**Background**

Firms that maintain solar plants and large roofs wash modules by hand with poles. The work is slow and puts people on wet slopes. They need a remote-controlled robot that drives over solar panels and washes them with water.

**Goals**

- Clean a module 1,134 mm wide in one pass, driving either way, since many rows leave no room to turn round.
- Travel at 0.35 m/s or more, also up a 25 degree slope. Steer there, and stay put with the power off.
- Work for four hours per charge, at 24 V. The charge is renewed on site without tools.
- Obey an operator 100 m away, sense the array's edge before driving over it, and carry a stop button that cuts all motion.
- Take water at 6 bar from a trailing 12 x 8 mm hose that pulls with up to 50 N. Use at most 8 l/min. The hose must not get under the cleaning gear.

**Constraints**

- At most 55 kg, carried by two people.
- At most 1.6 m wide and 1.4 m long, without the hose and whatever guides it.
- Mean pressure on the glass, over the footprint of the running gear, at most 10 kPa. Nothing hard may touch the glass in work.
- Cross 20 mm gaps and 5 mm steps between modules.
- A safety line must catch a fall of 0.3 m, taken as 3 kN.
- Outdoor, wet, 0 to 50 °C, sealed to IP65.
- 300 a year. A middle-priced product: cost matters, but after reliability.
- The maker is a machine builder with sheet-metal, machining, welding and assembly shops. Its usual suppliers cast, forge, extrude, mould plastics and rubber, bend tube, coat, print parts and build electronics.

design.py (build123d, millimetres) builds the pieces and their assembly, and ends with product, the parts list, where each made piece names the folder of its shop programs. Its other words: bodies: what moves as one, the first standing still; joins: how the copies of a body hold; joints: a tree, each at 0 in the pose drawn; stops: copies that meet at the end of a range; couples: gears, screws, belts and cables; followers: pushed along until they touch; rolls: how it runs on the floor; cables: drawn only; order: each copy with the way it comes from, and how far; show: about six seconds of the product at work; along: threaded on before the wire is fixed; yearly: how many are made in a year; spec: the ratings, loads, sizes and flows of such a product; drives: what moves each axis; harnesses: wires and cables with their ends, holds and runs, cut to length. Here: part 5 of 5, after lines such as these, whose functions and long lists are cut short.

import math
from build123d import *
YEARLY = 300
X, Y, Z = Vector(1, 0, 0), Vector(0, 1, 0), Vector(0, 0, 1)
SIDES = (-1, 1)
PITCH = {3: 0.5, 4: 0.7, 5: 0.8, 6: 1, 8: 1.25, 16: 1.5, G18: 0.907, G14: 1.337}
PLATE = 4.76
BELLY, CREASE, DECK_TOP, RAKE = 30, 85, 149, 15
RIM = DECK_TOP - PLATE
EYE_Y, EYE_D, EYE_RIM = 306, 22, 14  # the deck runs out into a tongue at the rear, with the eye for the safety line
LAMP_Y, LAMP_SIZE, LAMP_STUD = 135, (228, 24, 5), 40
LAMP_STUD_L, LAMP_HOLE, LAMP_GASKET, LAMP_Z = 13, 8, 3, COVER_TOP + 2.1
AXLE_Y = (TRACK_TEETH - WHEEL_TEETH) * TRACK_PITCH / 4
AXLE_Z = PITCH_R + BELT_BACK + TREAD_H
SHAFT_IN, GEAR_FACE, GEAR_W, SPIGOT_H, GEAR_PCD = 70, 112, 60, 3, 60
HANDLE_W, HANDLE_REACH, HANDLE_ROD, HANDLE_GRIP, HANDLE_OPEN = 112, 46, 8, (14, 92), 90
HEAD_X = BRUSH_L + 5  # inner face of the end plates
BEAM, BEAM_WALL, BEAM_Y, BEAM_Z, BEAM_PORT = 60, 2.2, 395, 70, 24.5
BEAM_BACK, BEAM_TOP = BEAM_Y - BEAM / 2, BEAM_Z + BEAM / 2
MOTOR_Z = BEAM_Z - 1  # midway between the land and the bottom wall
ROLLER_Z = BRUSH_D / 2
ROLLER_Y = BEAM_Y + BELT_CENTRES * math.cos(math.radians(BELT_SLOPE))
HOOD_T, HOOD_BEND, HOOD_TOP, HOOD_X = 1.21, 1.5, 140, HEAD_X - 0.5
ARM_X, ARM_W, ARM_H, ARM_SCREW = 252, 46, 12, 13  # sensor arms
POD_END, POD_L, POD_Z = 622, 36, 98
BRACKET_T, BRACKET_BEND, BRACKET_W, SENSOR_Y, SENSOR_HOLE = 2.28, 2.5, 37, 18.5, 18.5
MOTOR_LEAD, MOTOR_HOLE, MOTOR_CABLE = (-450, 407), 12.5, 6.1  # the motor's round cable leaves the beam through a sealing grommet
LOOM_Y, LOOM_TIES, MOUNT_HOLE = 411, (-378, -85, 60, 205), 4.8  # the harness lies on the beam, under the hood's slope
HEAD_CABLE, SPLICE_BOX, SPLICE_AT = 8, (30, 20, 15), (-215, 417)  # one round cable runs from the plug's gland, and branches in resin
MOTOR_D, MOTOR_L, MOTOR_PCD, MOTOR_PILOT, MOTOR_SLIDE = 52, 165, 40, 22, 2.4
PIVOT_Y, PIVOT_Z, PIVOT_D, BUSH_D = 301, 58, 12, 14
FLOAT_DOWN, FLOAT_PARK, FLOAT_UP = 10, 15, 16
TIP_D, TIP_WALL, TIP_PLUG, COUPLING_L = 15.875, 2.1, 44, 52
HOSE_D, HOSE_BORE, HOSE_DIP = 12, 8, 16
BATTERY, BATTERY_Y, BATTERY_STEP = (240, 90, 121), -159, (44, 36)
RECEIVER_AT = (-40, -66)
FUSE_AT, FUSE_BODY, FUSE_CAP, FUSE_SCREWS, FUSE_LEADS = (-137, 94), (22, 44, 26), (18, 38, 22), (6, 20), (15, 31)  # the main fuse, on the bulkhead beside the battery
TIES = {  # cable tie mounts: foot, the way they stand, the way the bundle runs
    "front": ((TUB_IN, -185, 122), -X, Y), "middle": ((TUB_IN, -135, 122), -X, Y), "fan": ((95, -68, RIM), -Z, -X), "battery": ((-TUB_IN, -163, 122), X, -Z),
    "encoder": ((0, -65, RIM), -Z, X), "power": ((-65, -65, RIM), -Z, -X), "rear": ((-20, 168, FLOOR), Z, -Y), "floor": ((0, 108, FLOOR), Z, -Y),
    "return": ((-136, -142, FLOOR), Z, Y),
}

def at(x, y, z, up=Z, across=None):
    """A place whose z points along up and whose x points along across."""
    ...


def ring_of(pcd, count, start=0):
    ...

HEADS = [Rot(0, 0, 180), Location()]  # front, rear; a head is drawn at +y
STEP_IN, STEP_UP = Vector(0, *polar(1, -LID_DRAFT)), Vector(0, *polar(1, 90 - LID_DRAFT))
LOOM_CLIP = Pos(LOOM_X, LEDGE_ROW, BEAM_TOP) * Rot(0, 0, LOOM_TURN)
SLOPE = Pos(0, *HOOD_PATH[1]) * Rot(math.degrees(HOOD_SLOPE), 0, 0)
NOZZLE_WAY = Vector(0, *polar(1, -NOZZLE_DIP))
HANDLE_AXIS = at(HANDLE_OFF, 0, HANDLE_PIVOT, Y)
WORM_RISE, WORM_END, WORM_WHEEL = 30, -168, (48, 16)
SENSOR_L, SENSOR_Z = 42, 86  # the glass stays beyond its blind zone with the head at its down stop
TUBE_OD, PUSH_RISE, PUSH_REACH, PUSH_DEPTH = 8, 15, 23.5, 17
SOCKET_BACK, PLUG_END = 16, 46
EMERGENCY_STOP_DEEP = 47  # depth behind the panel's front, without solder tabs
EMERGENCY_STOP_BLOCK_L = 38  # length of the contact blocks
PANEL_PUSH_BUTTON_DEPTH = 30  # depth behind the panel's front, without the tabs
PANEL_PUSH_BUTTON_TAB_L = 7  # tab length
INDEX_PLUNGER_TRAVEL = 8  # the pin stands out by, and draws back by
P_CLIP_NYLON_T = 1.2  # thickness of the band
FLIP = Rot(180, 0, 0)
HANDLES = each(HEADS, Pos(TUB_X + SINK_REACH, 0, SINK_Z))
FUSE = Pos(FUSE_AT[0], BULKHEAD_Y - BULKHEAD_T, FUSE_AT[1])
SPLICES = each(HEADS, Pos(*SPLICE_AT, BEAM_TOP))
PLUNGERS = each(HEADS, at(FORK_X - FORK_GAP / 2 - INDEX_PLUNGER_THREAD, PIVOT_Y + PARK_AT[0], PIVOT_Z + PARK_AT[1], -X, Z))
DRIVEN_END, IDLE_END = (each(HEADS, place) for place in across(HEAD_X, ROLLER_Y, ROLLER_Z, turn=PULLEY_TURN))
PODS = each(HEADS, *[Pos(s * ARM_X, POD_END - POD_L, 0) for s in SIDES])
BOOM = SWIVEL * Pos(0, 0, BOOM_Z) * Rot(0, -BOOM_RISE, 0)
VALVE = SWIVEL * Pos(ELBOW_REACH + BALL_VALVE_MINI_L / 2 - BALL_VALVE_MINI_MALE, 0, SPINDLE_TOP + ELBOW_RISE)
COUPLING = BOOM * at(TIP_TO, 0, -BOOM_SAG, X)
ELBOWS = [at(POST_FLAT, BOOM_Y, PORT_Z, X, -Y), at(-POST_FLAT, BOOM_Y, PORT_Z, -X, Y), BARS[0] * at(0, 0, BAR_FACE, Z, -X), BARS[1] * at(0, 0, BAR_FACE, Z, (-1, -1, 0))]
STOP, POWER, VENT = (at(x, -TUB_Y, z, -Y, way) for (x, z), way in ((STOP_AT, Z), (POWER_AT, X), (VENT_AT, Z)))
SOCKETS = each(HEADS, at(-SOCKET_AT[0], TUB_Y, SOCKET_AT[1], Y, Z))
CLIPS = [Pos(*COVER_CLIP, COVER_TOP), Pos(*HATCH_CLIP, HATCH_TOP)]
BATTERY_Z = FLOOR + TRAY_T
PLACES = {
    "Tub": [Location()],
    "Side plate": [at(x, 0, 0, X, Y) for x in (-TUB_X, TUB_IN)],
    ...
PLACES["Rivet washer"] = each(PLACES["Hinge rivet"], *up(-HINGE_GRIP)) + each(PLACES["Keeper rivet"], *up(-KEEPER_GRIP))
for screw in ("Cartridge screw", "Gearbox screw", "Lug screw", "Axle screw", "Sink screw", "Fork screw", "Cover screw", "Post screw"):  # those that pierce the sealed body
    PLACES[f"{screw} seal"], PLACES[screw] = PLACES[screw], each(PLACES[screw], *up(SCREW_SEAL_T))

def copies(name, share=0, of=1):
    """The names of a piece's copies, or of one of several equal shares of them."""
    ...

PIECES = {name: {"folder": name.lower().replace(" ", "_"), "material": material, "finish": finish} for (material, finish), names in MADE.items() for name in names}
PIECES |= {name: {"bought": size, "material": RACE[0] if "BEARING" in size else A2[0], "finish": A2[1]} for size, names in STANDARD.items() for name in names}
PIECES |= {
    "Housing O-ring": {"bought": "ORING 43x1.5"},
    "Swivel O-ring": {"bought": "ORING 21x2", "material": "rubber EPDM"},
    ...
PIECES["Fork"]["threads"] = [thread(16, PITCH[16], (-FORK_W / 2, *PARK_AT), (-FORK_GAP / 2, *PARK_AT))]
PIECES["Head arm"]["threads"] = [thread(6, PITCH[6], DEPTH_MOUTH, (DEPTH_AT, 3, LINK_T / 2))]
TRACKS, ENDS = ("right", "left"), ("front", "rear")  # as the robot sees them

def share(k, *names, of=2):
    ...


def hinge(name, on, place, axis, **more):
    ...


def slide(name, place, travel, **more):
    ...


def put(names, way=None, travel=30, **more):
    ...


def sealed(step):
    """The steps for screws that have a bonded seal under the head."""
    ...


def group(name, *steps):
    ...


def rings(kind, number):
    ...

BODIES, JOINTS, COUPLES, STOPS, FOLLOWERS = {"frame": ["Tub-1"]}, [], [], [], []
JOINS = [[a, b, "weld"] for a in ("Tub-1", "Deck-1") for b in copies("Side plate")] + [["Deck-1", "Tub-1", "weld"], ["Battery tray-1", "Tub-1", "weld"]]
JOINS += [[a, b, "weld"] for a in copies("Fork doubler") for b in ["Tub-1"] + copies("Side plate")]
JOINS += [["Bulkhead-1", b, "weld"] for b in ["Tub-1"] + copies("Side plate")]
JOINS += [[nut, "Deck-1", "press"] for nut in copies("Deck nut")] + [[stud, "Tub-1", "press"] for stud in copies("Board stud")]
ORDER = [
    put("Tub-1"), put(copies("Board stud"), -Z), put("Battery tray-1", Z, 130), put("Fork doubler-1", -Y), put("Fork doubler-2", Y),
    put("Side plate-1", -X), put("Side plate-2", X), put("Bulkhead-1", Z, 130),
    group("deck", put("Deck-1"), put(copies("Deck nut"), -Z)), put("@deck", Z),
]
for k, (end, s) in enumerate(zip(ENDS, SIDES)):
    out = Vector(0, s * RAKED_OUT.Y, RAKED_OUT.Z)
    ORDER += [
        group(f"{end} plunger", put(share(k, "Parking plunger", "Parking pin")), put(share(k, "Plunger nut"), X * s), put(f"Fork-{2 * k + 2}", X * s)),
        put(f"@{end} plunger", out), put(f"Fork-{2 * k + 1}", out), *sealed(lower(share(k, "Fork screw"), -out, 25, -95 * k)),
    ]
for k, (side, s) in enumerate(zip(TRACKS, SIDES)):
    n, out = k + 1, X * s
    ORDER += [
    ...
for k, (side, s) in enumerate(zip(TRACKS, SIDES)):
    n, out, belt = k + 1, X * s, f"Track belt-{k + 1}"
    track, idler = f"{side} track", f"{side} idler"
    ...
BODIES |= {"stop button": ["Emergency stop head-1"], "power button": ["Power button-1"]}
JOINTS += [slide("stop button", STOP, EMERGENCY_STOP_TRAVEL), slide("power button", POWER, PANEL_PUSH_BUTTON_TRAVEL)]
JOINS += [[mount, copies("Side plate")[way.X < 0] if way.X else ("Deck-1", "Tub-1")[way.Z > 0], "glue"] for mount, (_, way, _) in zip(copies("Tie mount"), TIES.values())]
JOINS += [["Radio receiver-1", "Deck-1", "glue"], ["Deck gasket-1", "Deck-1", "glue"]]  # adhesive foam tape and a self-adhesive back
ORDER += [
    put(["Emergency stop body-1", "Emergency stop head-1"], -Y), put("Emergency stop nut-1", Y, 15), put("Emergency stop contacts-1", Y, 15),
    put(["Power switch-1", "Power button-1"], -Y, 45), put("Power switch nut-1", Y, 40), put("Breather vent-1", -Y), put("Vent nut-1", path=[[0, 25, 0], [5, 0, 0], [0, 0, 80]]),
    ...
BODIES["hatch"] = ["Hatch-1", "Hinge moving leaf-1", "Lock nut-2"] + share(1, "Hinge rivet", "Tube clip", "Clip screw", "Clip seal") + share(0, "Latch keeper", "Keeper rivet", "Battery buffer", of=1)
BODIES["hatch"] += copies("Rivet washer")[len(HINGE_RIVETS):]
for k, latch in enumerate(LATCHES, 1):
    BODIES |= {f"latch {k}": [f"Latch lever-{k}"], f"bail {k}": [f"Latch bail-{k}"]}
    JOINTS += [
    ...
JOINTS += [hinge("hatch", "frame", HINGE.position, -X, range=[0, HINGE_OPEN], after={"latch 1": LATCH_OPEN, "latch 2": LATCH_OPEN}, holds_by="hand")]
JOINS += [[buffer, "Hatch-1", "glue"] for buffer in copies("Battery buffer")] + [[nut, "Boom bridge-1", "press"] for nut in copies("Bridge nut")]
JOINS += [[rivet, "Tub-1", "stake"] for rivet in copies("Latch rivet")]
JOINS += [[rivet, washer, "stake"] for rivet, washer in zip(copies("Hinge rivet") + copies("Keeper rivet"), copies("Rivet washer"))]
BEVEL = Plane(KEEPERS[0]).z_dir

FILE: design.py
ORDER += [
    group("bridge", put("Boom bridge-1"), put(copies("Bridge nut"), -Z)), put("@bridge", Z), put(copies("Bridge screw"), Z), put(copies("Cover spacer") + copies("Bridge spacer"), Z),
    group(
        "top", put("Cover-1"), put("Lamp gasket-1", Z), put("Status lamp-1", Z), put(["Hinge fixed leaf-1", "Hinge moving leaf-1"], -STEP_IN),
        put(copies("Rivet washer", 0, 3), STEP_IN, 10), put(share(0, "Hinge rivet"), -STEP_IN),
        put("Hatch-1", -Y), put(copies("Rivet washer", 1, 3), -Z), put(share(1, "Hinge rivet"), Z),
        put(copies("Latch keeper"), BEVEL), put(copies("Rivet washer", 2, 3), -BEVEL), put(copies("Keeper rivet"), BEVEL), put(copies("Battery buffer"), -Z),
        put(copies("Tube clip"), Z), put(copies("Clip screw"), Z), put(copies("Clip seal"), -Z), put(copies("Lock nut"), -Z),
    ),
    put("@top", Z, 40), put(copies("Sealing washer") + ["Post gasket-1"], Z), put(copies("Cover washer"), Z), *sealed(put(copies("Cover screw"), Z, 50)),
    *[put(share(k, "Latch base", "Latch lever", "Latch bail"), BEVEL) for k in (0, 1)], put(copies("Latch rivet"), -Y, 8),
]

# Swivel and boom. The hose drags the boom round, over the heads wherever they stand; it is pushed aside by hand before the hatch is opened.
BODIES["boom"] = share(0, "Boom spindle", "Swivel bearing inner", "Swivel O-ring", "Boom hub", "Clamp screw", "Boom tube", "Hose grommet", "Boom screw", "Tip bush", "Boom tip", "Inlet elbow", "Water valve", "Hose barb", "Hose clamp", "Link hose", "Coupling plug", of=1)
BODIES |= {"valve": ["Valve handle-1"], "hose coupling": ["Coupling socket-1"]}  # the socket swivels on its plug
ALONG_BOOM, OVER_BOOM, ALONG_VALVE = Plane(BOOM).x_dir, Plane(BOOM).z_dir, Plane(VALVE).x_dir
JOINTS += [hinge("boom", "frame", BOOM.position, Z), hinge("valve", "boom", VALVE.position, -Z, range=[0, 90]), hinge("hose coupling", "boom", COUPLING.position, ALONG_BOOM)]
JOINS += [[ring, "Boom spindle-1", "press"] for ring in copies("Swivel bearing inner")] + [["Boom hub-1", "Boom spindle-1", "clamp"], ["Swivel circlip-1", "Boom post-1", "snap"]]
JOINS += [[clamp, "Link hose-1", "crimp"] for clamp in copies("Hose clamp")] + [["Link hose-1", barb, "press"] for barb in copies("Hose barb")]

ORDER += [
    group("spindle", put("Boom spindle-1"), put(rings("Swivel", 1), -Z), put(rings("Swivel", 2), Z, 85), put(copies("Swivel O-ring"), Z, 70)),
    group("swivel", put("Boom post-1"), put("@spindle", -Z, 160), put("Swivel circlip-1", -Z)),
    put("@swivel", Z, 95), *sealed(put(copies("Post screw"), Z, 55)), put("Tube elbow-1", X), put("Tube elbow-2", -X),
    # The valve is screwed into its elbow on the bench, as its handle can't swing round over the hub.
    group("inlet", put("Inlet elbow-1"), put(["Water valve-1", "Valve handle-1"], ALONG_VALVE), put("Hose barb-1", ALONG_VALVE)),
    put("Boom hub-1", Z, 40), put("Clamp screw-1", -Plane(BOOM).y_dir), put("@inlet", Z),
    # The hexagon of the inner barb stands behind the bush, and so gives the supply hose's pull to the boom.
    group("tip", put("Tip bush-1"), put("Boom tip-1", ALONG_BOOM, 50), put("Hose barb-2", -ALONG_BOOM), put("Hose clamp-2", -ALONG_BOOM), put(["Coupling plug-1", "Coupling socket-1"], ALONG_BOOM)),
    put("Hose clamp-1", ALONG_VALVE), put("Boom tube-1", ALONG_BOOM, 100), put("Hose grommet-1", OVER_BOOM), put("@tip", ALONG_BOOM, 80),
    put("Link hose-1", in_place="threaded"), put(copies("Boom screw"), OVER_BOOM),  # the hose is clamped to the tip beforehand, and is fed in ahead of it
]

# Heads
for k, (end, s) in enumerate(zip(ENDS, SIDES)):
    n, out, driven = k + 1, Y * s, X * -s
    head, brush, motor, park = f"{end} head", f"{end} brush", f"{end} brush motor", f"{end} parking pin"
    BODIES[head] = [f"Tube elbow-{n + 2}"] + share(
        k, "Beam", "Head arm", "Arm bush", "Arm screw", "Access plug", "Motor plate", "End plate", "Plate screw", "Brush motor", "Motor washer", "Motor screw", "Brush belt",
        "Roller bearing outer", "Bearing housing", "Housing screw", "Case gasket", "Case pillar", "Cap pillar", "Belt case", "Bearing cap", "Case screw", "Spray bar", "Bar plug", "Bar screw",
        "Nozzle", "Hood", "Hood screw", "Lead grommet", "Motor grommet", "Splice box", "Push mount", "Cable clip", "Cable clip screw", "Sensor bracket", "Edge sensor", "Sensor nut", "Sensor arm", "Sensor arm screw",
    )
    motor_pulley, roller_pulley = (share(2 * k + j, "Pulley", "Pulley set screws", of=4) for j in (0, 1))
    BODIES[brush] = share(k, "Roller tube", "Right-hand brush", "Left-hand brush", "Drive journal", "Idle journal", "Roller pin", "Journal key", "Roller bearing inner") + roller_pulley
    BODIES[motor] = share(k, "Brush motor shaft") + motor_pulley
    BODIES[park] = share(k, "Parking pin")
    settings = {f"depth screw {j}": j for j in (2 * n - 1, 2 * n)}
    JOINTS += [
        # The head's weight bends the bristles on the glass until the depth screws meet the forks; it is drawn with the bristles straight
        hinge(head, "frame", (0, s * PIVOT_Y, PIVOT_Z), X * s, range=[-FLOAT_DOWN, FLOAT_UP], holds_by="load", after={name: 5 * 360 for name in settings}),
        hinge(brush, head, (0, s * ROLLER_Y, ROLLER_Z), -X), hinge(motor, head, (0, s * BEAM_Y, MOTOR_Z), -X),
        slide(park, PLUNGERS[k], INDEX_PLUNGER_TRAVEL, after={head: FLOAT_PARK}),
    ]
    for name, j in settings.items():  # the lock nut is slackened first, then turns with its screw
        BODIES[name] = [f"Depth screw-{j}", f"Depth nut-{j}"]
        JOINTS += [hinge(name, head, PLACES["Depth nut"][j - 1].position, Z, type="screw", pitch=PITCH[6], range=[0, 19 * 360], comes_out=True, holds_by=[f"Depth nut-{j}", f"Head arm-{j}"])]
    STOPS += [{"joint": head, "at": -FLOAT_DOWN, "between": [f"Head arm-{2 * n}", f"Fork-{2 * n}"]}, {"joint": head, "at": FLOAT_UP, "between": [f"Head arm-{2 * n}", f"Fork-{2 * n}"]}]
    COUPLES += [{"follows": motor, "drive": brush, "between": [motor_pulley[0], roller_pulley[0]], "belt": f"Brush belt-{n}"}]
    for j, journal, plate in ((2 * n - 1, f"Drive journal-{n}", f"Motor plate-{n}"), (2 * n, f"Idle journal-{n}", f"End plate-{n}")):
        JOINS += [[f"Roller bearing inner-{j}", journal, "press"], [journal, f"Roller tube-{n}", "glue"], [f"Roller pin-{j}", journal, "press"], [f"Case gasket-{j}", plate, "glue"]]
        JOINS += [[bush, f"Head arm-{j}", "press"] for bush in copies("Arm bush", j - 1, 4)]
    # To change the brushes, the cap and the end plate come off, and both pins are driven out. The brushes then slide off over the idle bearing,
    # and the belt drive stays shut.
    JOINS += [[f"Splice box-{n}", f"Beam-{n}", "glue"]]
    first, second = (lambda name, j=j: copies(name, 2 * k + j, 4) for j in (0, 1))  # at the driven end, at the idle end
    ORDER += [group(f"arm {j}", put(f"Head arm-{j}"), put(f"Arm bush-{2 * j - 1}", driven), put(f"Arm bush-{2 * j}", -driven), put(f"Depth nut-{j}", Z), put(f"Depth screw-{j}", Z, 50)) for j in (2 * n - 1, 2 * n)]
    ORDER += [group(f"sensor {j}", put(f"Sensor bracket-{j}"), put(f"Sensor nut-{2 * j - 1}", Z, 45), put(f"Edge sensor-{j}", Z), put(f"Sensor nut-{2 * j}", -Z)) for j in (2 * n - 1, 2 * n)]
    ORDER += [
        group(
            f"{end} roller", put(f"Roller tube-{n}"), put(f"Right-hand brush-{n}", driven, 660), put(f"Left-hand brush-{n}", -driven, 660),
            put(f"Drive journal-{n}", driven, 60), put(f"Idle journal-{n}", -driven, 60), put(share(k, "Roller pin"), Plane(DRIVEN_END[k]).x_dir, 90),
            put(rings("Roller", 2 * n - 1), driven, 55), put(rings("Roller", 2 * n), -driven), put(f"Journal key-{n}", Plane(DRIVEN_END[k]).x_dir, 10),
        ),
        group(f"{end} drive", put(f"Motor plate-{n}"), put(share(k, "Brush motor", "Brush motor shaft"), -driven, 50), put(share(k, "Motor washer"), driven), put(share(k, "Motor screw"), driven)),
        group(f"{end} spray bar", put(f"Spray bar-{n}"), put(first("Bar plug"), driven), put(second("Bar plug"), -driven), put(share(k, "Nozzle"), (0, s * NOZZLE_WAY.Y, NOZZLE_WAY.Z))),
        group(f"{end} hood", put(f"Hood-{n}"), put(share(k, "Lead grommet"), Plane(HEADS[k] * SLOPE).z_dir)),
        group(
            head, put(f"Beam-{n}"), put(f"@arm {2 * n - 1}", -out), put(f"@arm {2 * n}", -out), put(share(k, "Arm screw"), out, 75), put(share(k, "Access plug"), out), put(share(k, "Push mount"), Z),
            put(f"@{end} drive", driven, 175), put(first("Plate screw"), driven), put(first("Bearing housing"), driven), put(first("Housing screw"), driven),
            put([f"Motor grommet-{n}", f"Splice box-{n}", f"Cable clip-{n}"], Z), put(f"Cable clip screw-{n}", Z),
            put(f"@{end} roller", -driven, 60), put(f"End plate-{n}", -driven), put(second("Plate screw"), -driven), put(second("Bearing housing"), -driven), put(second("Housing screw"), -driven),
            put(motor_pulley, driven, 40), put(roller_pulley, driven, 40), put(f"Brush belt-{n}", driven, 40),  # belt and pulleys slide on together
            put(first("Case gasket") + share(k, "Case pillar"), driven, 60), put(f"Belt case-{n}", driven, 60), put(first("Case screw"), driven),
            put(second("Case gasket") + share(k, "Cap pillar"), -driven), put(f"Bearing cap-{n}", -driven), put(second("Case screw"), -driven),
            put(f"@{end} spray bar", Z, 40), put(first("Bar screw"), driven), put(second("Bar screw"), -driven), put(f"@{end} hood", Z, 45), put(share(k, "Hood screw"), Z),
            put(f"Tube elbow-{n + 2}", Z), put(f"@sensor {2 * n - 1}", out), put(f"@sensor {2 * n}", out), put(share(k, "Sensor arm"), Z, 60), put(share(k, "Sensor arm screw"), Z),
        ),
        put(f"@{head}", out, 80), put(first("Head pin"), -driven, 58), put(second("Head pin"), driven, 58), put(first("Pin washer"), driven, 11), put(second("Pin washer"), -driven, 11),
        put(share(k, "Pin clip"), Z), put(f"Head plug-{n}", out, 15),
    ]

HOSE_END = list((COUPLING * Pos(0, 0, COUPLING_L)).position)
HOSE = [["boom", HOSE_END, list(ALONG_BOOM)]]
HOSE += [["frame", [855, -818, 242], [-0.35, -0.88, -0.32]], ["frame", [640, -993, 110], [-0.89, -0.3, -0.33]], ["frame", [478, -1128, 7], [0.1, -1, -0.03]], ["frame", [671, -1548, 6], [0.35, -0.94, 0]]]


# ---------------------------------------------------------------- Wiring and water tubes

def wire_end(copy, by, place, **more):
    """A harness end whose wires leave along the z of place."""
    return {"on": copy, "by": by, "at": list(place.position), "out": list(Plane(place).z_dir), "row": list(Plane(place).x_dir), **more}


def socket(ref, **more):
    return {"board": "Control board-1", "ref": ref, **more}


def tie(name, d):
    foot, way, along = TIES[name]
    return {"tie": f"Tie mount-{list(TIES).index(name) + 1}", "at": list(Vector(foot) + way * (4.8 + d / 2)), "along": list(along)}


def breakout(place, along):
    return {"at": list(place), "along": list(along)}


def head_signals(k):
    return zip(("SENSOR_24V", f"EDGE{2 * k + 1}_IN", f"EDGE{2 * k + 2}_IN", "SENSOR_0V"), ("brown", "white", "grey", "blue"))


def head_wires(k):
    """From the board to a head's socket."""
    name = ENDS[k].upper()
    wires = [[f"{name}_{leg}", f"brush.{n}", f"head.{n}", f"AWG16 silicone {colour}", BRUSH_AMPS] for n, (leg, colour) in enumerate(MOTOR_LEADS, 1)]
    return wires + [[net, f"edge.{n}", f"head.{n + 2}", f"AWG24 {colour}", 0.06] for n, (net, colour) in enumerate(head_signals(k), 1)]


def head_ends(k):
    keyed = f"housing labelled {ENDS[k]}, with its socket's number"
    back = wire_end(f"Head socket-{k + 1}", "solder", SOCKETS[k] * Pos(0, 0, -SOCKET_BACK) * FLIP)
    back["pins"] = {str(n): list((SOCKETS[k] * Pos(*p, -SOCKET_BACK)).position) for n, p in enumerate(ring_of(10, 6), 1)}
    return {"head": back, "brush": socket(f"J{6 - k}", keyed=keyed), "edge": socket(f"J{8 + k}", keyed=keyed)}


TRACK_AMPS, BRUSH_AMPS, MOTOR_LEADS = 7.8, 5.3, (("A", "red"), ("B", "black"))
PACK_AMPS = 2 * (TRACK_AMPS + BRUSH_AMPS) + 0.4
PACK_SOCKET = Pos((BATTERY_STEP[0] - BATTERY[0]) / 2, BATTERY_Y, BATTERY_Z + BATTERY[2] - BATTERY_STEP[1] + 2)
STOP_TERMINALS = [STOP * at(0, s * EMERGENCY_STOP_BLOCK_L / 2, 8 - EMERGENCY_STOP_DEEP, Y * s) for s in SIDES]
HARNESSES = [
    {
        "name": "Battery lead", "after": "Radio receiver-1",
        "ends": {
            "pack": wire_end("Battery-1", "XT90", PACK_SOCKET, after="Battery-1"), "board": socket("J1"),
            **{name: wire_end("Fuse holder-1", "lead", FUSE * at(0, -y, 0, -Z, X)) for name, y in zip(("fuse out", "fuse in"), FUSE_LEADS)},
        },
        "holds": {"tie": tie("battery", 10.7), "floor": tie("return", 5.4)},
        "runs": [
            ["pack", 90, [-122, -161, 157], "tie"], ["tie", 95, [-138, -150, 72], "fuse in"], ["tie", 102, [-138, -170, 60], "floor", 80, [-122, -101, 53], "board"],
            ["fuse out", 80, [-135, -114, 70], [-128, -101, 60], "board"],
        ],
        "wires": [
            ["GND", "pack.1", "board.1", "AWG10 silicone black", PACK_AMPS],
            ["PACK", "pack.2", "fuse in.1", "AWG10 silicone red", PACK_AMPS], ["VBAT", "fuse out.1", "board.2", "AWG10 silicone red", PACK_AMPS],
        ],
    },
    {
        "name": "Front wall", "after": "Radio receiver-1",
        "ends": head_ends(0) | {
            "stop in": wire_end("Emergency stop contacts-1", "ferrule", STOP_TERMINALS[0]), "stop out": wire_end("Emergency stop contacts-1", "ferrule", STOP_TERMINALS[1]),
            "button": wire_end("Power switch-1", "solder", POWER * Pos(0, 0, -PANEL_PUSH_BUTTON_DEPTH - PANEL_PUSH_BUTTON_TAB_L) * FLIP, pitch=11), "stop": socket("J2"), "power": socket("J3"),
        },
        "holds": {
            "switches": breakout((25, -217, 122), X), "socket": breakout((85, -220, 122), X), "front": tie("front", 8), "middle": tie("middle", 8),
            "fan": tie("fan", 8), "pair": breakout((20, -72, 105), -X), "deck": tie("power", 3.2),
        },
        "runs": [
            ["stop out", 145, [-92, -228, 118], [-70, -215, 122], "switches"], ["stop in", 70, "switches"], ["button", 45, "switches"], ["head", 75, "socket"],
            {"via": ["switches", 62, "socket", 85, "front", 52, "middle", 100, [139, -101, 122], "fan"], "cover": "braid"},
            ["fan", 188, [40, 20, 110], "brush"], ["fan", 120, "edge"], ["fan", 90, "pair", 75, "stop"], ["pair", 100, "deck", 140, [-100, -25, 115], "power"],
        ],
        "wires": head_wires(0) + [
            ["+24V", "stop.1", "stop in.1", "AWG24 yellow", 0.04], ["COIL", "stop.2", "stop out.1", "AWG24 yellow", 0.04],
            ["BUTTON", "power.1", "button.1", "AWG22 orange", 0.4], ["SWITCHED", "power.2", "button.2", "AWG22 orange", 0.4],
        ],
    },
    {
        "name": "Rear wall", "after": "Radio receiver-1", "ends": head_ends(1), "holds": {name: tie(name, 7) for name in ("rear", "floor")},
        "runs": [{"via": ["head", 135, [-34, 215, 85], "rear", 66, "floor", 210, [10, 70, 80], [35, -15, 90], "edge"], "cover": "braid"}, ["floor", 105, [-20, 75, 85], "brush"]],
        "wires": head_wires(1),
    },
    {
        "name": "Receiver lead", "after": "Radio receiver-1",
        "ends": {"radio": wire_end("Radio receiver-1", "JST PH 3", at(RECEIVER_AT[0], RECEIVER_AT[1] + 12, DECK_TOP + 6, Y, X)), "board": socket("J12")},
        "runs": [{"via": ["radio", 145, [-30, -22, 130], "board"], "cover": "twisted"}],
        "wires": [[net, f"board.{n}", f"radio.{n}", f"AWG26 {colour}", 0.05] for n, (net, colour) in enumerate((("+5V", "red"), ("RADIO_IN", "white"), ("GND", "black")), 1)],
    },
    {
        "name": "Lamp lead", "after": "Radio receiver-1",
        "ends": {"lamp": wire_end("Status lamp-1", "lead", at(0, LAMP_Y, LAMP_Z, -Z)), "board": socket("J13", fitted_in_place=True)},
        "runs": [["lamp", 300, [15, 100, 135], [50, 15, 140], [105, 15, 110], "board"]],
        "cables": [{"kind": "3x0.14 cable", "d": 3.5, "from": "board", "to": "lamp", "cores": [["SENSOR_24V", "1", "1", "brown", 0.08], ["RED_LOW", "2", "2", "red", 0.04], ["GREEN_LOW", "3", "3", "green", 0.04]]}],
    },
]

for k, (side, s) in enumerate(zip(TRACKS, SIDES)):
    motor, x, keyed = f"Track motor-{k + 1}", s * (GEAR_FACE - GEAR_W / 2), f"housing labelled {side}, with its socket's number"
    hall = zip(("+5V", f"HALL{2 * k + 1}_IN", f"HALL{2 * k + 2}_IN", "GND"), ("red", "yellow", "green", "black"))
    HARNESSES += [
        {
            "name": f"{side.capitalize()} track motor", "after": "Radio receiver-1",
            "ends": {"motor": wire_end(motor, "lead", at(x, AXLE_Y + WORM_END, AXLE_Z + WORM_RISE, -Y, X)), "board": socket(f"J{4 + 3 * k}", keyed=keyed)},
            "runs": [["motor", 56, "board"]],
            "wires": [[f"{side.upper()}_{leg}", f"board.{n}", f"motor.{n}", f"AWG16 silicone {colour}", TRACK_AMPS] for n, (leg, colour) in enumerate(MOTOR_LEADS, 1)],
        },
        {
            "name": f"{side.capitalize()} encoder", "after": "Radio receiver-1",
            "ends": {"encoder": wire_end(motor, "lead", at(x, AXLE_Y + WORM_END, AXLE_Z + WORM_RISE + 14, -Y, X)), "board": socket(f"J{10 + k}", keyed=keyed)},
            "holds": {"tie": tie("encoder", 4)} if s < 0 else {},
            "runs": [["encoder", 165, "tie", 130, "board"] if s < 0 else ["encoder", 150, "board"]],
            "cables": [{"kind": "4x0.14 screened cable", "d": 4, "from": "board", "to": "encoder", "cores": [[net, str(n), str(n), colour, 0.01] for n, (net, colour) in enumerate(hall, 1)]}],
        },
    ]

# A head's harness is made and tested on the bench, and laid on the beam before the roller and the hood go on. Each of its plugs closes on one round jacket,
# with one core to a pin; the four cables are soldered together in the splice box, and potted there over their jackets.
SENSOR_PAIR, MOTOR_PAIR = (469, HOOD_TOP + 4), (-303, 414, BEAM_TOP + 9.3)  # a sensor unplugs under its arm, the motor under the hood
SENSOR_CABLE = 3.5
for k, (name, head) in enumerate(zip(ENDS, HEADS)):
    def on_head(*points):
        return [list((head * Pos(p)).position) for p in points]

    def potted(s, y, z):
        """A cable's end in one of the splice box's two end faces."""
        return wire_end(f"Splice box-{k + 1}", "mould", SPLICES[k] * at(s * SPLICE_BOX[0] / 2, y, z, X * s, Y))

    def gripped(copy, place):
        return {"by": copy, "at": list(place.position), "along": list(Plane(place).z_dir)}

    loom, branch, lead = (f"{name.capitalize()} {words}" for words in ("head", "motor branch", "brush motor lead"))
    to_plug, to_motor = (head * at(*MOTOR_PAIR, way, Y) for way in (X, -X))
    along = list(Plane(to_motor).z_dir)
    ties = {
        f"tie {j}": {"tie": mount, "at": on_head((x, LOOM_Y, BEAM_TOP + 4.8 + d / 2))[0], "along": along}
        for j, (mount, x, d) in enumerate(zip(share(k, "Push mount"), LOOM_TIES, [MOTOR_CABLE] + 3 * [SENSOR_CABLE]), 1)
    }
    power = [[f"{name.upper()}_{leg}", str(n), str(n), colour, BRUSH_AMPS] for n, (leg, colour) in enumerate(MOTOR_LEADS, 1)]
    signals = [[net, str(n), str(n), f"{colour} 0.25 mm2", 0.06] for n, (net, colour) in enumerate(head_signals(k), 3)]
    HARNESSES += [
        {
            "name": loom, "after": f"Cable clip-{k + 1}",
            "ends": {"plug": wire_end(f"Head socket-{k + 1}", "M17 8", SOCKETS[k] * Pos(0, 0, PLUG_END), drawn=f"Head plug-{k + 1}"), "box": potted(1, -4.5, 7)},
            "holds": {"clip": gripped(f"Cable clip-{k + 1}", head * LOOM_CLIP * at(0, 0, HEAD_CABLE / 2 + P_CLIP_NYLON_T, Y))},
            "runs": [["plug", 162, *on_head((-75, 362, 128)), "clip", 63, "box"]],
            "cables": [{"kind": "2x1.0 + 4x0.25 PUR flex cable", "d": HEAD_CABLE, "from": "plug", "to": "box", "cores": power + signals}],
        },
        {
            "name": branch, "after": f"Cable clip-{k + 1}", "runs": [["box", 27.5, "plug"]],
            "ends": {"box": potted(-1, 0, 9), "plug": wire_end(f"Beam-{k + 1}", "M12 power 2", to_plug, mates=f"{lead}.plug")},
            "cables": [{"kind": "2x1.0 PUR flex cable", "d": MOTOR_CABLE, "from": "box", "to": "plug", "cores": power}],
        },
        {  # the motor's cable is drawn up through the beam's hole and the grommet, and then takes its plug
            "name": lead, "after": f"Motor grommet-{k + 1}",
            "ends": {
                "plug": wire_end(f"Beam-{k + 1}", "M12 power 2", to_motor, mates=f"{branch}.plug", fitted_in_place=True),
                "motor": wire_end(f"Brush motor-{k + 1}", "lead", head * at(MOTOR_L - HEAD_X, BEAM_Y, MOTOR_Z, X)),
            },
            "holds": {"tie": ties.pop("tie 1"), "grommet": gripped(f"Motor grommet-{k + 1}", PLACES["Motor grommet"][k] * Pos(0, 0, -BEAM_WALL / 2))},
            "runs": [["plug", 29.5, "tie", 100, *on_head((-432, 422, 122)), "grommet", 62, "motor"]],
            "cables": [{"kind": "2x1.0 PUR flex cable", "d": MOTOR_CABLE, "from": "plug", "to": "motor", "cores": power}],
        },
    ]
    for j, s in enumerate(SIDES):
        x, n = s * ARM_X, 2 * k + j + 1
        inward, outward = (head * at(x, *SENSOR_PAIR, way, X) for way in (-Y, Y))
        way = on_head((x - s * 14, 409, 110), (x - s * 2, 408, 120), (x, 419, 140), (x, 438, 145))
        cores = [[net, str(i), str(i), colour, 0.03] for i, (net, colour) in enumerate((("SENSOR_24V", "brown"), (f"EDGE{n}_IN", "black"), ("SENSOR_0V", "blue")), 1)]
        HARNESSES += [
            {
                "name": f"Sensor branch {n}", "after": f"Cable clip-{k + 1}", "holds": ties if s > 0 else {},
                "ends": {"box": potted(s, s * 6, 9), "pair": wire_end(f"Hood-{k + 1}", "M5 3", inward, mates=f"Sensor lead {n}.pair")},
                "runs": [["box", *([120, "tie 2", 150, "tie 3", 150, "tie 4", 105] if s > 0 else [92]), *way, "pair"]],
                "cables": [{"kind": "3x0.14 flex cable", "d": SENSOR_CABLE, "from": "box", "to": "pair", "cores": cores}],
            },
            {
                "name": f"Sensor lead {n}", "after": f"@sensor {n}", "runs": [["pair", POD_END - SENSOR_PAIR[0] - 29, *on_head((x, POD_END - POD_L, 146)), "sensor"]],
                "ends": {
                    "pair": wire_end(f"Hood-{k + 1}", "M5 3", outward, mates=f"Sensor branch {n}.pair"),
                    "sensor": wire_end(f"Edge sensor-{n}", "lead", PODS[n - 1] * Pos(0, SENSOR_Y, SENSOR_Z + SENSOR_L)),
                },
                "cables": [{"kind": "3x0.14 flex cable", "d": SENSOR_CABLE, "from": "pair", "to": "sensor", "cores": cores}],
            },
        ]

# The front tube has slack for the hatch to open.
TUBE_CLIPS = {name: {"by": f"Tube clip-{n}", "at": list((clip * Pos(0, 0, TUBE_OD / 2 + P_CLIP_NYLON_T)).position), "along": list(-Y)} for n, (name, clip) in enumerate(zip(("cover", "hatch"), CLIPS), 1)}
TUBE_RUNS = [["post", 119, "cover", 349, "hatch", 640, [15, -330, 180], [-70, -480, 150], [0, -505, 146], [85, -490, 146], [90, -548, 150], "bar"], ["post", 372, [-65, 400, 185], "bar"]]
for k, (name, run, holds) in enumerate(zip(ENDS, TUBE_RUNS, (TUBE_CLIPS, {}))):
    HARNESSES.append({
        "name": f"{name.capitalize()} water tube", "holds": holds, "runs": [run],
        "ends": {key: wire_end(f"Tube elbow-{n + 1}", "fitting", ELBOWS[n] * at(PUSH_REACH - PUSH_DEPTH, 0, PUSH_RISE, X)) for key, n in (("post", k), ("bar", k + 2))},
        "cables": [{"kind": "PU hose 8, black", "d": TUBE_OD, "from": "post", "to": "bar"}],
    })
product = {
    "name": "Tracked solar panel cleaning robot with two roller brushes",
    "yearly": YEARLY,
    "pieces": PIECES,
    "bodies": BODIES,
    "joins": JOINS,
    "joints": JOINTS,
    "stops": STOPS,
    "couples": COUPLES,
    "followers": FOLLOWERS,
    "rolls": {"along": [0, -1, 0], "wheels": [[f"{side} track", f"Drive wheel-{k + 1}"] for k, side in enumerate(TRACKS)]},
    # A track has no brake of its own: its self-locking worm holds it
    "drives": [{"joint": f"{side} track", "by": share(k, "Track motor", "Track motor output"), "rated": 11, "peak": 20, "speed": 330, "brake": True} for k, side in enumerate(TRACKS)]
    + [{"joint": f"{end} brush", "by": share(k, "Brush motor", "Brush motor shaft"), "rated": 2.8, "peak": 4.8, "speed": 1800} for k, end in enumerate(ENDS)],
    # Rails: VBAT, battery, 24 V, 26.6 A with all four motors at rated load, 7.5 A on average; AWG10, XT90 and fuse F1 40 A in its holder under the hatch. TRACK_BUS, through relay K1, 15.6 A, 28 A peak;
    #   BRUSH_BUS, through K2, 10.6 A, 18 A peak; each is precharged through 235 ohms before its relay closes. +24V, through resettable F2 1.1 A and the power button, 0.4 A.
    #   SENSOR_24V and SENSOR_0V, through resettable F3 and F4, 0.5 A. +12V (gate drivers, behind the stop button) and +5V, converters U1 and U2, 0.5 A each. +3V3, U3, 0.1 A.
    # Track motors: bridges on J4 and J7, 7.8 A, 14 A peak, self-resetting breakers 15 A, their own leads; the worms hold the robot on a slope. Encoders: J10 and J11, their own leads.
    # Brush motors: bridges on J6 and J5, 5.3 A, 9 A peak, self-resetting breakers 10 A; edge sensors: J8 and J9; both by the wall harness, the M17 plug and the head harness.
    # The controller limits each bridge's current by its shunt, and finds a welded relay by its bus. Stop button: J2, cuts both relays' coils and the gate drivers' supply;
    #   power button: J3; both by the front wall harness.
    # Receiver: J12, receiver lead. Status lamp: J13, lamp lead.
    "harnesses": HARNESSES,
    "cables": [{"d": HOSE_D, "finish": "#e9e6dc plastic", "through": HOSE}],
    "order": ORDER,
    "show": [
        {"move": {"front head": FLOAT_PARK, "rear head": FLOAT_PARK}, "seconds": 0.8},  # lifted by hand
        {"move": {"front head": 0, "rear head": 0, "front brush": 360, "rear brush": -360}, "seconds": 0.8},  # both sweep away from the tracks
        {"move": {"roll": 700, "front brush": 3600, "rear brush": -3600, "boom": 18}, "seconds": 2.2, "steady": True},
        {"move": {"roll": 0, "front brush": 0, "rear brush": 0, "boom": 0}, "seconds": 2.2, "steady": True},  # only winds the show back; at work the rollers keep their way of turning
    ],
    "spec": {
        "grams": 48000,
        "volts": 24, "watts": 180, "run_hours": 4, "ip": 65, "use": "outdoor, wet", "celsius": [0, 50],
        "flows": [{
            "of": "water", "bar": 6, "bore": 4, "open": {"valve": 0}, "shut": {"valve": 90},
            "in": list((COUPLING * Pos(0, 0, COUPLING_L - 2)).position), "out": list((ELBOWS[0] * Pos(PUSH_REACH - 2, 0, PUSH_RISE)).position),
        }, {"of": "water", "bar": 6, "in": list((ELBOWS[2] * Pos(PUSH_REACH - 2, 0, PUSH_RISE)).position), "out": list((PLACES["Nozzle"][2] * Pos(0, 0, 12)).position)}],
        "loads": [{"on": "Coupling socket-1", "newtons": 50, "way": list((ALONG_BOOM - Z * 0.4).normalized()), "at": HOSE_END}]
        + [{"joint": f"{side} track", "newton_metres": 20} for side in TRACKS]
        + [{"on": handle, "newtons": 250, "way": list(Z), "at": list((place * HANDLE_AXIS).position - Z * HANDLE_REACH)} for handle, place in zip(copies("Carry handle"), HANDLES)]
        + [{"on": "Deck-1", "newtons": 3000, "way": list((Y + Z * 0.2).normalized()), "at": [0, EYE_Y + EYE_D / 2, RIM + PLATE / 2]}],  # the safety line stops a fall of 0.3 m
    },
}
